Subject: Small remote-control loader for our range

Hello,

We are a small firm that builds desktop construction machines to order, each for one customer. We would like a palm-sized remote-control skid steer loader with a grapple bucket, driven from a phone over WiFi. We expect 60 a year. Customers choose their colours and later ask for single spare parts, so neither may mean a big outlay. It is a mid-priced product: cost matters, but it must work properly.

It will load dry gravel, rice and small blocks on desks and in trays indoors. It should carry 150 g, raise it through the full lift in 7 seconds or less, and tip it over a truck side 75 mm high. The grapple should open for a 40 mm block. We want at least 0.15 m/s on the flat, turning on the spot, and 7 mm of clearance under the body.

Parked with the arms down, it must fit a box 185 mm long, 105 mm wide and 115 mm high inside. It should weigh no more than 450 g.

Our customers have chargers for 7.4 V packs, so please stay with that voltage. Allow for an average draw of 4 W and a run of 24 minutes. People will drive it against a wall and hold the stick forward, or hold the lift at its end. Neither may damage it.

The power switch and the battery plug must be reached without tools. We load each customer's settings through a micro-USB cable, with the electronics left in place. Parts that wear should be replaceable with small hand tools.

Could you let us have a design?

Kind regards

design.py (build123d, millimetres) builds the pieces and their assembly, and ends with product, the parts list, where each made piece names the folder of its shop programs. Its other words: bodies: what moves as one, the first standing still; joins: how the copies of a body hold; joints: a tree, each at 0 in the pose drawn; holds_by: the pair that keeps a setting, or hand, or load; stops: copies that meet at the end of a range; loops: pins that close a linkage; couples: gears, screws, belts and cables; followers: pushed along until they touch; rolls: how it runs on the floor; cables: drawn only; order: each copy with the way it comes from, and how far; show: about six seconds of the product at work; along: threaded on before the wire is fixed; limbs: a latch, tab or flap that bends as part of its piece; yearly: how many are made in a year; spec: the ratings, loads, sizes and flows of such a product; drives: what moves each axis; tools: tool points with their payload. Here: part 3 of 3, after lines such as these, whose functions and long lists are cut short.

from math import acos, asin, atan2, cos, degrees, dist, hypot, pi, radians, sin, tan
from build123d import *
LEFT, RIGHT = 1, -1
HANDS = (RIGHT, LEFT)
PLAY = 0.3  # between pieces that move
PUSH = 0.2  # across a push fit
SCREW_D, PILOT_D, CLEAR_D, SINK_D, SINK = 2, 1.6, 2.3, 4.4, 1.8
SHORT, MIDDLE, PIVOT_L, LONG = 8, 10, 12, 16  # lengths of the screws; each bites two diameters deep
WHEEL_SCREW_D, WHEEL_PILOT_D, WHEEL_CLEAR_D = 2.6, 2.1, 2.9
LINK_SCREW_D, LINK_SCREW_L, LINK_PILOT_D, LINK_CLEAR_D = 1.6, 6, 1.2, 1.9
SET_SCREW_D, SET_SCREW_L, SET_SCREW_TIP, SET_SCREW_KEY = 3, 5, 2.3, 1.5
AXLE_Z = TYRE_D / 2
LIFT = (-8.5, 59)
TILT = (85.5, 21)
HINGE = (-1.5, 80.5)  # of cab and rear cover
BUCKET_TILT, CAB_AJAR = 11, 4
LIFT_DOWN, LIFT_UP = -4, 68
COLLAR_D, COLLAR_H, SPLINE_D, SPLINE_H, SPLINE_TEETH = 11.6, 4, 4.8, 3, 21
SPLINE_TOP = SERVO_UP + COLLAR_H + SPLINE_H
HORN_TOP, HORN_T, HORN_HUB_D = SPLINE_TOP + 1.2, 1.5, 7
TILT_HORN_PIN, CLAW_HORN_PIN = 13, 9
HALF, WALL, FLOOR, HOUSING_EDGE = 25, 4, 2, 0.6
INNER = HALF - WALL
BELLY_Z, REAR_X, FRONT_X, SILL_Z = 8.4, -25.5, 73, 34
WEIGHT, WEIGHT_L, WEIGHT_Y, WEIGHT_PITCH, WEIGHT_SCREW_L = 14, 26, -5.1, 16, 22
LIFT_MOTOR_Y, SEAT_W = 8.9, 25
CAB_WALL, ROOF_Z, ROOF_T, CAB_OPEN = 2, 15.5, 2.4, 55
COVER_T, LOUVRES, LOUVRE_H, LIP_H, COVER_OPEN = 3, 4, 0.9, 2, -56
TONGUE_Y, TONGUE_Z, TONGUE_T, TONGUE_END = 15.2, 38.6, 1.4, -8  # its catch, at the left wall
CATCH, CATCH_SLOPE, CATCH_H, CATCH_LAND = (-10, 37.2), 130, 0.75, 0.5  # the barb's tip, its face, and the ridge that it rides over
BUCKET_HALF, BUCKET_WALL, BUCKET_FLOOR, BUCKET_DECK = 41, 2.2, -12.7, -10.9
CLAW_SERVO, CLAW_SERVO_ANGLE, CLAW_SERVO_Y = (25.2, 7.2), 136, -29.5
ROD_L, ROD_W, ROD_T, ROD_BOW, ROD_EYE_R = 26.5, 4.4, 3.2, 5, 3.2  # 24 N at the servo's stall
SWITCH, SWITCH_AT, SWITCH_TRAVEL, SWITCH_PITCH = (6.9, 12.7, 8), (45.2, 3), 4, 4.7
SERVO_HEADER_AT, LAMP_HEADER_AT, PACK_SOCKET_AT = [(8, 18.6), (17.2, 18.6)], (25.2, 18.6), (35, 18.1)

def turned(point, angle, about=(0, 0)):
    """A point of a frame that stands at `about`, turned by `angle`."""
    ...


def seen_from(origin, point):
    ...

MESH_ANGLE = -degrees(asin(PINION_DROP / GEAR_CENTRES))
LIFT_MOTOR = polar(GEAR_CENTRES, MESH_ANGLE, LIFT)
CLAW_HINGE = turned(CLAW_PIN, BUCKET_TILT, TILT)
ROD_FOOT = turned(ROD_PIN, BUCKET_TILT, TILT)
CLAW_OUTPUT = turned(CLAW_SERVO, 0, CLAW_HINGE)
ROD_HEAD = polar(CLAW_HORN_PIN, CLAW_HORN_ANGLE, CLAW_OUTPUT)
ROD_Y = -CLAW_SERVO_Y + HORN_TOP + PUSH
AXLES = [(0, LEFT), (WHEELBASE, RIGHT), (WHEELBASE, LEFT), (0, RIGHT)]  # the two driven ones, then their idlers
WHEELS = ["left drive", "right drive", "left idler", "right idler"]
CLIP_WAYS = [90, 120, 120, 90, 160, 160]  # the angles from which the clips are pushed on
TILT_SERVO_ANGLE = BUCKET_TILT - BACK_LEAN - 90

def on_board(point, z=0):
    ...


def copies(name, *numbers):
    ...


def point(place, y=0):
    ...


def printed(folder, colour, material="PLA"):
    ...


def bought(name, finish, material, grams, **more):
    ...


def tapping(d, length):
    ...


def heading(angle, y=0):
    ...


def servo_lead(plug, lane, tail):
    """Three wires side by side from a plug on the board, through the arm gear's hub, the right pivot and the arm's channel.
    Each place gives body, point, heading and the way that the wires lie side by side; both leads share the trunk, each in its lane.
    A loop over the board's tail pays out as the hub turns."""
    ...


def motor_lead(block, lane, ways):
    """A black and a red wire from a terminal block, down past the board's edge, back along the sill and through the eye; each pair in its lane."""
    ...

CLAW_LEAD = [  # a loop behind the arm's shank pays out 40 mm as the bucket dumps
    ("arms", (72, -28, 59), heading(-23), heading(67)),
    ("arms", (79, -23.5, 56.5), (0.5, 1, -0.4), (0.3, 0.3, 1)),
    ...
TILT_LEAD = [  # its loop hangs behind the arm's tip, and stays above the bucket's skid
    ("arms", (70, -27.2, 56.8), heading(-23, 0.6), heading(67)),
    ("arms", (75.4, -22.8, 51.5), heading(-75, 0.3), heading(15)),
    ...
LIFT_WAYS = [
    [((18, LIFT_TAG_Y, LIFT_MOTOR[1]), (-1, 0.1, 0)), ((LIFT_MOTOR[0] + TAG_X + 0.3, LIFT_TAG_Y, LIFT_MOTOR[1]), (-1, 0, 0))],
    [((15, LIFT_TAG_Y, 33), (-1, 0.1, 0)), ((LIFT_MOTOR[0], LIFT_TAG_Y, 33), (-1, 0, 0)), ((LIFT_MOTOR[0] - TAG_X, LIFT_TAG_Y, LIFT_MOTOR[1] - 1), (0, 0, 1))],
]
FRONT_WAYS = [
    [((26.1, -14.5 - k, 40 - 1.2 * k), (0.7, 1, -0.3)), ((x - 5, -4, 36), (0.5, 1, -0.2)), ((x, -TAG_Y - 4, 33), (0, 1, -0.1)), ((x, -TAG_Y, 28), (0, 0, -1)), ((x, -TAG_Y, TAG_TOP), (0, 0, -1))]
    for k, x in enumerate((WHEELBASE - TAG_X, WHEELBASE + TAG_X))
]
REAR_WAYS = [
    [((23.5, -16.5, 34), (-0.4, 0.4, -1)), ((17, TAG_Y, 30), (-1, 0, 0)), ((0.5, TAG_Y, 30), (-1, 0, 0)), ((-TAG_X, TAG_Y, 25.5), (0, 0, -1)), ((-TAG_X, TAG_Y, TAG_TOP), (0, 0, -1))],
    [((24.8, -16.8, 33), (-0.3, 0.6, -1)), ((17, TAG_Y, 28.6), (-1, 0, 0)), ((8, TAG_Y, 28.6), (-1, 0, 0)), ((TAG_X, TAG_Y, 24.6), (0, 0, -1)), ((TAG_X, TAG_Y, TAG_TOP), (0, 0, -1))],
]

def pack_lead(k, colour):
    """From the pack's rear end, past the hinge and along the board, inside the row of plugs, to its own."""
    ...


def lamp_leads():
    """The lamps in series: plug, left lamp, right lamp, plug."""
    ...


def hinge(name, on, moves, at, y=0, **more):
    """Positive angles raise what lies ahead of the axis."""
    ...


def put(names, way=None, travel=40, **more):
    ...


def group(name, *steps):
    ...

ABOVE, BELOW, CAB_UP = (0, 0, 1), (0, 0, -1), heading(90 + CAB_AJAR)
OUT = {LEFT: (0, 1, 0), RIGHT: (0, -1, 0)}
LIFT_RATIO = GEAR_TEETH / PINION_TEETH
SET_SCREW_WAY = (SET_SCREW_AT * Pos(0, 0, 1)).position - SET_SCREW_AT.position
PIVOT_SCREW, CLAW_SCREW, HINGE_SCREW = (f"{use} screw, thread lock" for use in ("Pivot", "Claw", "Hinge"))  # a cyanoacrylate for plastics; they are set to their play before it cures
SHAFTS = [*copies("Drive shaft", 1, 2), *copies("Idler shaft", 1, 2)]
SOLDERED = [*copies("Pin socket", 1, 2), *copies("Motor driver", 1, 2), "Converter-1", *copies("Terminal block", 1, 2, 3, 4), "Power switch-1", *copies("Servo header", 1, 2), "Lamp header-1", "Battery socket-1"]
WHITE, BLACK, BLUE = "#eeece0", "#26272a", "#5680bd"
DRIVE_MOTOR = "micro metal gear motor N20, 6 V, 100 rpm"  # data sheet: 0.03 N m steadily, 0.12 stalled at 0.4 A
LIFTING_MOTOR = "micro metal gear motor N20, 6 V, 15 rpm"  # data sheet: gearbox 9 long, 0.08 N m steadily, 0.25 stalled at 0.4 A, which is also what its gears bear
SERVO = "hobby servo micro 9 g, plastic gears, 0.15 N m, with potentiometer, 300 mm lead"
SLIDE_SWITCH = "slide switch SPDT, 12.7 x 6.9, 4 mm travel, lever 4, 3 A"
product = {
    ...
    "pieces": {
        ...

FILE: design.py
        "Right wheel well": printed("right_wheel_well", WHITE),
        "Left wheel well": printed("left_wheel_well", WHITE),
        "Drive shaft": printed("drive_shaft", WHITE, "PETG"),
        "Idler shaft": printed("idler_shaft", WHITE, "PETG"),
        "C-clip": printed("c_clip", BLACK),
        "Wheel": printed("wheel", WHITE),
        "Tyre": {"folder": "tyre", "material": "silicone", "finish": f"{BLUE} rubber"},
        "Motor restraint": printed("motor_restraint", BLACK, "PETG"),
        "Lift motor restraint": printed("lift_restraint", BLACK, "PETG"),
        "Lift pinion": printed("lift_pinion", WHITE, "PETG"),
        "Arm gear": printed("arm_gear", WHITE),
        "Right arm": printed("right_arm", WHITE),
        "Left arm": printed("left_arm", WHITE),
        "Bucket": printed("bucket", BLACK),
        "Claw": printed("claw", BLACK),
        "Claw rod": printed("claw_rod", BLACK),
        "Cab": printed("cab", BLACK),
        "Battery holder": printed("battery_holder", BLACK),
        "Rear cover": printed("rear_cover", BLACK),
        "Counterweight": bought("tungsten alloy bar, 17 g/cm3, 14 x 14 x 26, with two 2.4 mm holes 16 apart", "steel", "tungsten alloy", 84),
        "Carrier board": {"folder": "carrier_board", "material": "FR4", "finish": "green plastic"},
        "Belt": bought("timing belt T5, 4 wide, endless, 165 long, 33 teeth, steel cords", "black rubber", "TPU", 1.6),
        "Drive motor": bought(DRIVE_MOTOR, "zinc steel", "steel", 8.5),
        "Drive motor output": bought(DRIVE_MOTOR, "steel", "steel", 1.5),
        "Lift motor": bought(LIFTING_MOTOR, "zinc steel", "steel", 8.5),
        "Lift motor output": bought(LIFTING_MOTOR, "steel", "steel", 1.5),
        "Servo": bought(SERVO, "#1c3fa8 plastic", "PC", 8.3),
        "Servo output": bought(SERVO, "white plastic", "acetal (POM)", 0.7, threads=[{"male": False, "d": 2, "pitch": 0.4, "from": [0, 0, SPLINE_TOP], "to": [0, 0, SPLINE_TOP - SPLINE_H - 1]}]),
        # The horns come with the servos and are cut to length; the claw's has its hole tapped M2
        "Tilt horn": bought("single-arm horn for a 21-tooth spline, 13 mm", "white plastic", "acetal (POM)", 0.3),
        "Claw horn": bought("single-arm horn for a 21-tooth spline, 9 mm", "white plastic", "acetal (POM)", 0.25, threads=[{"male": False, "d": 2, "pitch": 0.4, "from": [CLAW_HORN_PIN, 0, HORN_TOP], "to": [CLAW_HORN_PIN, 0, HORN_TOP - HORN_T]}]),
        "Controller": bought("ESP32 WiFi controller module NodeMCU-32S, 38 pins, 5 V 1 W", "black plastic", "FR4", 9),
        "Pin socket": bought("pin header, female 1x19, 2.54 mm pitch, 8.5 mm high", "black plastic", "PA6", 1.2),
        "Motor driver": bought("dual H-bridge module DRV8833, 2.7 to 10.8 V, 1.5 A a channel", "#5a2440 plastic", "FR4", 1.6),
        "Converter": bought("step-down converter module TSR 2-2450, 6.5 to 36 V in, 5 V, 2 A", "black plastic", "PBT-GF30", 2.6),
        "Terminal block": bought("terminal block, 2 poles, pcb 5.00 mm, 2.5 mm2, 300 V, 10 A", "#1f6fd0 plastic", "PA6", 1.8),
        "Power switch": bought(SLIDE_SWITCH, "zinc steel", "zinc steel", 1.5),
        "Switch lever": bought(SLIDE_SWITCH, "black plastic", "acetal (POM)", 0.3),
        "Servo header": bought("male header strip, 3 pins at 2.54 mm, 3 A", "black plastic", "PA6", 0.2),
        "Servo plug": bought("servo plug, 3 poles, 2.54 mm pitch, 3 A", "black plastic", "PA6", 0.4),
        "Lamp header": bought("male header strip, 2 pins at 2.54 mm, 3 A", "black plastic", "PA6", 0.15),
        "Lamp plug": bought("crimp plug, 2 poles, 2.54 mm pitch, 3 A", "black plastic", "PA6", 0.3),
        "Battery socket": bought("JST XH board socket, 2 poles, 3 A", "white plastic", "PA6", 0.25),
        "Battery plug": bought("JST XH plug, 2 poles, 3 A", "red plastic", "PA6", 0.25),
        # The pack's own board balances its cells and reads the thermistor; it is unplugged to charge
        "Battery": bought("lithium polymer battery pack 2S, 7.4 V, 0.3 Ah, 30 C, with protection board and thermistor", "#e4e0e2 plastic", "foil pouch, lithium polymer", 18),
        "Lamp": {"bought": "LED 3", "finish": "clear"},
        "Washer": {"bought": "ISO7089 M2"},
        "Wave washer": bought("wave spring washer 2.2 x 5 x 0.1, for 2 mm shaft, 20 N", "bright steel", "spring steel", 0.012, flexible=True),
        **{f"{use} screw": tapping(SCREW_D, SHORT) for use in ("Restraint", "Servo", "Board", "Roof")},
        "Well screw": tapping(SCREW_D, MIDDLE),
        CLAW_SCREW: tapping(SCREW_D, MIDDLE),
        PIVOT_SCREW: tapping(SCREW_D, PIVOT_L),
        HINGE_SCREW: tapping(SCREW_D, LONG),
        "Counterweight screw": tapping(SCREW_D, WEIGHT_SCREW_L),
        "Wheel screw": tapping(WHEEL_SCREW_D, MIDDLE),
        "Link screw": tapping(LINK_SCREW_D, LINK_SCREW_L),
        "Tilt horn screw": {"bought": "ISO7045 M2x10"},
        "Claw horn screw": {"bought": "ISO7045 M2x4"},
        "Crank screw": {"bought": f"ISO7045 M2x{SHORT}"},
        "Crank nut": {"bought": "ISO10511 M2"},
        "Pinion set screw": {"bought": f"ISO4026 M{SET_SCREW_D}x{SET_SCREW_L}"},
        "Pinion nut": {"bought": f"ISO4035 M{SET_SCREW_D}"},
    },
    "bodies": {
        "frame": ["Housing-1"],
        **{name: [f"Drive motor output-{k}", f"Drive shaft-{k}", f"C-clip-{k}", f"Wheel-{k}", f"Tyre-{k}", f"Wheel screw-{k}"] for k, name in enumerate(WHEELS[:2], 1)},
        **{name: [f"Idler shaft-{k - 2}", f"C-clip-{k}", f"Wheel-{k}", f"Tyre-{k}", f"Wheel screw-{k}"] for k, name in enumerate(WHEELS[2:], 3)},
        "pinion": ["Lift motor output-1", "Lift pinion-1", "Pinion nut-1", "Pinion set screw-1"],
        "arms": ["Right arm-1", "Left arm-1", "Arm gear-1", *copies("C-clip", 5, 6), "Tilt horn-1", "Link screw-1", "Tilt horn screw-1", "Servo output-1"],
        "bucket": ["Bucket-1", "Servo-1", *copies("Servo screw", 1, 2), *copies(PIVOT_SCREW, 1, 2)],
        "claw": ["Claw-1", "Servo-2", *copies("Servo screw", 3, 4), "Washer-1", *copies(CLAW_SCREW, 1, 2)],
        "claw horn": ["Servo output-2", "Claw horn-1", "Claw horn screw-1", "Crank screw-1", "Crank nut-1"],
        "claw rod": ["Claw rod-1"],
        "cab": ["Cab-1", "Battery holder-1", "Battery-1", *copies("Roof screw", 1, 2, 3, 4), *copies("Lamp", 1, 2), *copies(HINGE_SCREW, 1, 2), *copies("Wave washer", 1, 2)],
        "rear cover": ["Rear cover-1"],
        "switch": ["Switch lever-1"],
    },
    "joins": [
        *[[f"C-clip-{k}", shaft, "snap"] for k, shaft in enumerate([*SHAFTS, "Right arm-1", "Left arm-1"], 1)],
        *[[f"Tyre-{k}", f"Wheel-{k}", "press"] for k in (1, 2, 3, 4)],  # stretched over the rim, its bead in the groove
        *[[part, "Carrier board-1", "solder"] for part in SOLDERED],
        # Controller and plugs are gripped by spring contacts, and pull off by hand
        *[["Controller-1", f"Pin socket-{k}", "press"] for k in (1, 2)],
        *[[f"Servo plug-{k}", f"Servo header-{k}", "press"] for k in (1, 2)],
        ["Lamp plug-1", "Lamp header-1", "press"],
        ["Battery plug-1", "Battery socket-1", "press"],
        *[[f"Lamp-{k}", "Cab-1", "glue"] for k in (1, 2)],
    ],
    "joints": [
        *[{**hinge(name, "frame", name, (x, AXLE_Z), hand * (HALF - WALL / 2)), "axis": [0, 1, 0]} for name, (x, hand) in zip(WHEELS, AXLES)],
        hinge("lift", "frame", "arms", LIFT, range=[LIFT_DOWN, LIFT_UP]),
        hinge("lift pinion", "frame", "pinion", LIFT_MOTOR, LIFT_MOTOR_Y),
        hinge("tilt", "arms", "bucket", TILT, range=[-130, 15], after={"lift": 64}),  # with the arms down, the floor ends its travel
        hinge("claw", "bucket", "claw", CLAW_HINGE, range=[0, 60]),
        hinge("claw horn", "claw", "claw horn", CLAW_OUTPUT, CLAW_SERVO_Y - SPLINE_TOP + SPLINE_H),
        hinge("claw rod", "claw horn", "claw rod", ROD_HEAD, -ROD_Y - ROD_T / 2),
        hinge("cab", "frame", "cab", HINGE, range=[-CAB_AJAR, CAB_OPEN], holds_by=["Wave washer-1", "Housing-1"]),  # both washers, and the knuckles that they draw against their bosses
        hinge("rear cover", "frame", "rear cover", HINGE, range=[COVER_OPEN, 0], holds_by=["cover tongue", "Housing-1"]),  # its tongue catches it shut
        {"name": "power", "type": "slide", "on": "frame", "moves": "switch", "at": list(on_board(SWITCH_AT, SWITCH[2]).position), "axis": [0, 1, 0], "range": [0, SWITCH_TRAVEL], "holds_by": ["Switch lever-1", "Power switch-1"]},
    ],
    "stops": [
        {"joint": "lift", "at": LIFT_DOWN, "between": ["Right arm-1", "Right wheel well-1"]},  # and the left arm on its well
        {"joint": "lift", "at": LIFT_UP, "between": ["Arm gear-1", "Lift motor restraint-1"]},
        *[{"joint": "cab", "at": end, "between": ["Cab-1", "Housing-1"]} for end in (-CAB_AJAR, CAB_OPEN)],
        {"joint": "rear cover", "at": 0, "between": ["Rear cover-1", "Housing-1"]},
    ],
    "limbs": [
        {"name": "cover tongue", "of": "Rear cover-1", "box": [point(seen_from(HINGE, (REAR_X + COVER_T + PUSH, CATCH[1] - PLAY)), TONGUE_Y - PLAY), point(seen_from(HINGE, (TONGUE_END + PLAY, TONGUE_Z + TONGUE_T + PLAY)), INNER)],
         "at": point((REAR_X + COVER_T, TONGUE_Z + TONGUE_T / 2), TONGUE_Y), "axis": [0, -1, 0], "range": [0, 4]},
    ],
    "followers": [
        {"joint": "cover tongue", "between": ["cover tongue", "Housing-1"], "toward": -1},
    ],
    "loops": [{"between": ["claw rod", "bucket"], "at": point(ROD_FOOT, -ROD_Y), "axis": [0, 1, 0]}],
    "couples": [
        {"follows": "left idler", "drive": "left drive", "between": ["Idler shaft-1", "Drive shaft-1"], "belt": "Belt-1"},
        {"follows": "right idler", "drive": "right drive", "between": ["Idler shaft-2", "Drive shaft-2"], "belt": "Belt-2"},
        {"follows": "lift pinion", "drive": "lift", "ratio": -LIFT_RATIO, "between": ["Lift pinion-1", "Arm gear-1"]},
    ],
    "rolls": {"along": [1, 0, 0], "wheels": [[name, f"Tyre-{k}"] for k, name in enumerate(WHEELS, 1)]},
    "drives": [
        *[{"joint": name, "by": [f"Drive motor-{k}", f"Drive motor output-{k}"], "rated": 0.03, "peak": 0.12, "speed": 600} for k, name in enumerate(WHEELS[:2], 1)],
        {"joint": "lift", "by": ["Lift motor-1", "Lift motor output-1"], "rated": 0.3, "peak": 0.64, "speed": 20},  # 0.08 N m, and 0.17 stalled behind its resistor, through 44 : 10 at 85%
        {"joint": "tilt", "by": ["Servo-1", "Servo output-1"], "rated": 0.05, "peak": 0.15, "speed": 500},
        {"joint": "claw", "by": ["Servo-2", "Servo output-2"], "rated": 0.045, "peak": 0.14, "speed": 400},  # the horn turns 72 degrees for the claw's 60; leverage 2 when shut, 0.95 wide open
    ],
    "tools": [{"on": "Bucket-1", "at": point(turned((15, BUCKET_DECK), BUCKET_TILT, TILT)), "payload_kg": 0.15}],
    # Pack rail: 2S pack, 7.4 V, 2.6 A at most, through XH plug, 3 A fuse, slide switch and a MOSFET against reversal; the switch cuts every drive.
    #   Left and right drive motors, 0.5 A stalled: the two channels of driver 2, held to a mean of 6 V; a 0.2 A resettable fuse each, which cuts a stall
    #     within seconds; terminal blocks 4 and 3, red and black wires.
    #   Lift motor, 0.27 A stalled: driver 1, 12 ohms in series, terminal block 1, red and black wires; block 2 is the spare output.
    #     The controller cuts it after 7 s in one direction, until the stick is reversed.
    #   All six motor wires pass the housing's eye, and are knotted over it to spare their solder tags.
    #   Two white lamps in series, 12 mA: a MOSFET on the board, lamp header, red, white and black wires.
    # 5 V rail: step-down module, 2 A.
    #   Controller, 0.25 A; it reads the pack through a divider.
    #   Tilt and claw servos, 0.7 A stalled, each with its own potentiometer: servo headers 1 and 2, brown, red and orange leads.
    "cables": [
        *servo_lead(SERVO_HEADER_AT[0], -1, TILT_LEAD),
        *servo_lead(SERVO_HEADER_AT[1], 1, CLAW_LEAD),
        *motor_lead(0, -1, LIFT_WAYS),
        *motor_lead(2, 0, FRONT_WAYS),
        *motor_lead(3, 1, REAR_WAYS),
        pack_lead(0, "red"),
        pack_lead(1, "black"),
        *lamp_leads(),
    ],
    "order": [
        put(["Housing-1"]),
        put(["Belt-1"], path=[[0, 0, 8], [8, -10, 0], [0, 0, 80]]),  # each drops into its two nests, which hold it open in line with the bores
        put(["Belt-2"], path=[[0, 0, 8], [8, 10, 0], [0, 0, 80]]),
        *[put([f"Drive motor-{k}", f"Drive motor output-{k}"], OUT[hand], 50) for k, (x, hand) in enumerate(AXLES[:2], 1)],
        *[put([shaft], OUT[hand], 20) for shaft, (x, hand) in zip(SHAFTS, AXLES)],
        *[put([f"C-clip-{k}"], heading(CLIP_WAYS[k - 1]), 90) for k in (2, 3)],
        *[put([f"C-clip-{k}"], path=[list(28 * heading(CLIP_WAYS[k - 1])), [-40, 0, 0]]) for k in (1, 4)],
        put(["Motor restraint-1"], ABOVE, 70),
        put(["Counterweight-1"], ABOVE, 70),
        put([*copies("Restraint screw", 1, 2), *copies("Counterweight screw", 1, 2)], ABOVE, 70),
        group(
            "lift motor",
            put(["Lift pinion-1"]),
            put(["Pinion nut-1"], OUT[LEFT], 10),
            put(["Lift motor-1", "Lift motor output-1"], OUT[RIGHT], 15),
            put(["Pinion set screw-1"], SET_SCREW_WAY, 10),
        ),
        put(["@lift motor"], path=[[0, 0, 14], [-45, 0, 0]]),
        put(["Lift motor restraint-1"], ABOVE, 50),
        put(copies("Restraint screw", 3, 4), ABOVE, 50),
        *[step for k, (name, hand) in enumerate((("Right", RIGHT), ("Left", LEFT)), 1) for step in (put([f"{name} wheel well-1"], OUT[hand], 20), put([f"Well screw-{k}"], OUT[hand], 25))],
        put(["Arm gear-1"], heading(MESH_ANGLE + 180), 60),  # it lies in the saddle, in mesh
        group("left arm", put(["Left arm-1"]), put(["Tilt horn-1"], OUT[RIGHT], 30), put(["Link screw-1"], OUT[RIGHT], 30)),
        put(["@left arm"], OUT[LEFT], 45),
        put(["C-clip-6"], heading(CLIP_WAYS[5]), 40),
        group(
            "grapple",
            put(["Bucket-1"]),
            put(["Servo-1", "Servo output-1"], heading(TILT_SERVO_ANGLE - 90), 30),
            put(copies("Servo screw", 1, 2), OUT[LEFT], 45),
            group(
                "claw",
                put(["Claw-1"]),
                put(["Servo-2", "Servo output-2"], heading(CLAW_SERVO_ANGLE - 90), 30),
                put(["Washer-1"], OUT[RIGHT], 20),
                put(copies("Servo screw", 3, 4), OUT[RIGHT], 25),
            ),
            put(["@claw"], heading(45), 50),
            *[put([f"{CLAW_SCREW}-{k}"], OUT[hand], 15) for k, hand in enumerate(HANDS, 1)],
            group("crank", put(["Claw horn-1"]), put(["Claw rod-1"], OUT[RIGHT], 10), put(["Crank screw-1"], OUT[RIGHT], 15), put(["Crank nut-1"], OUT[LEFT], 10)),
            put(["@crank"], OUT[RIGHT], 15),
            put(["Claw horn screw-1", f"{PIVOT_SCREW}-2"], OUT[RIGHT], 20),
        ),
        put(["@grapple"], OUT[RIGHT], 85),
        put(["Tilt horn screw-1"], OUT[LEFT], 25),
        put(["Right arm-1"], OUT[RIGHT], 45),  # the servo leads are threaded through it afterwards, their contacts drawn from the plugs
        put(["C-clip-5"], heading(CLIP_WAYS[4]), 40),

        put([f"{PIVOT_SCREW}-1"], OUT[RIGHT], 30),
        *[step for k, (x, hand) in enumerate(AXLES, 1) for step in (
            group(f"wheel {k}", put([f"Wheel-{k}"]), put([f"Tyre-{k}"], OUT[hand], 25)),
            put([f"@wheel {k}"], OUT[hand], 25),
            put([f"Wheel screw-{k}"], OUT[hand], 25))],
        group(
            "board",
            put(["Carrier board-1"]),
            put(SOLDERED[:2], BELOW, 15),
            *[put([part], ABOVE, 20) for part in SOLDERED[2:] if part != "Power switch-1"],
            put(["Power switch-1", "Switch lever-1"], ABOVE, 20),
            put(["Controller-1"], BELOW, 15),
        ),
        put(["@board"], ABOVE, 45),
        put(copies("Board screw", 1, 2, 3, 4), ABOVE, 30),
        put([*copies("Servo plug", 1, 2), "Lamp plug-1", "Battery plug-1"], ABOVE, 25),  # each is on its lead; those of lamps and pack go in last, under the opened cab
        put(["Rear cover-1"], heading(CATCH_SLOPE), 60),
        group(
            "cab",
            put(["Cab-1"]),
            put(copies("Lamp", 1, 2), path=[list(-7 * heading(CAB_AJAR)), list(-60 * CAB_UP)]),
            group("pack", put(["Battery holder-1"]), put(["Battery-1"], CAB_UP, 20)),
            put(["@pack"], -CAB_UP, 55),
            put(copies("Roof screw", 1, 2, 3, 4), CAB_UP, 15),
        ),
        put(["@cab"], heading(80), 60),
        *[put([f"{part}-{k}"], OUT[hand], 40) for k, hand in enumerate(HANDS, 1) for part in ("Wave washer", HINGE_SCREW)],
    ],
    "show": [
        {"move": {"roll": roll, "lift": lift, "tilt": tilt, "claw": claw}, "seconds": seconds, "light": True}
        for roll, lift, tilt, claw, seconds in (
            (0, -3.5, -7, 60, 0.4),
            (90, -3.5, -7, 60, 0.7),
            (90, 0, 8, 0, 0.4),
            (30, 45, -37, 0, 3.2),
            (30, 45, -107, 55, 0.5),
            (15, 26, -26, 20, 1),
            (0, 0, 0, 0, 1.3),
        )
    ],
    "spec": {"grams": 440, "size": [167, 93, 102], "volts": 7.4, "watts": 4, "run_hours": 0.4},
}
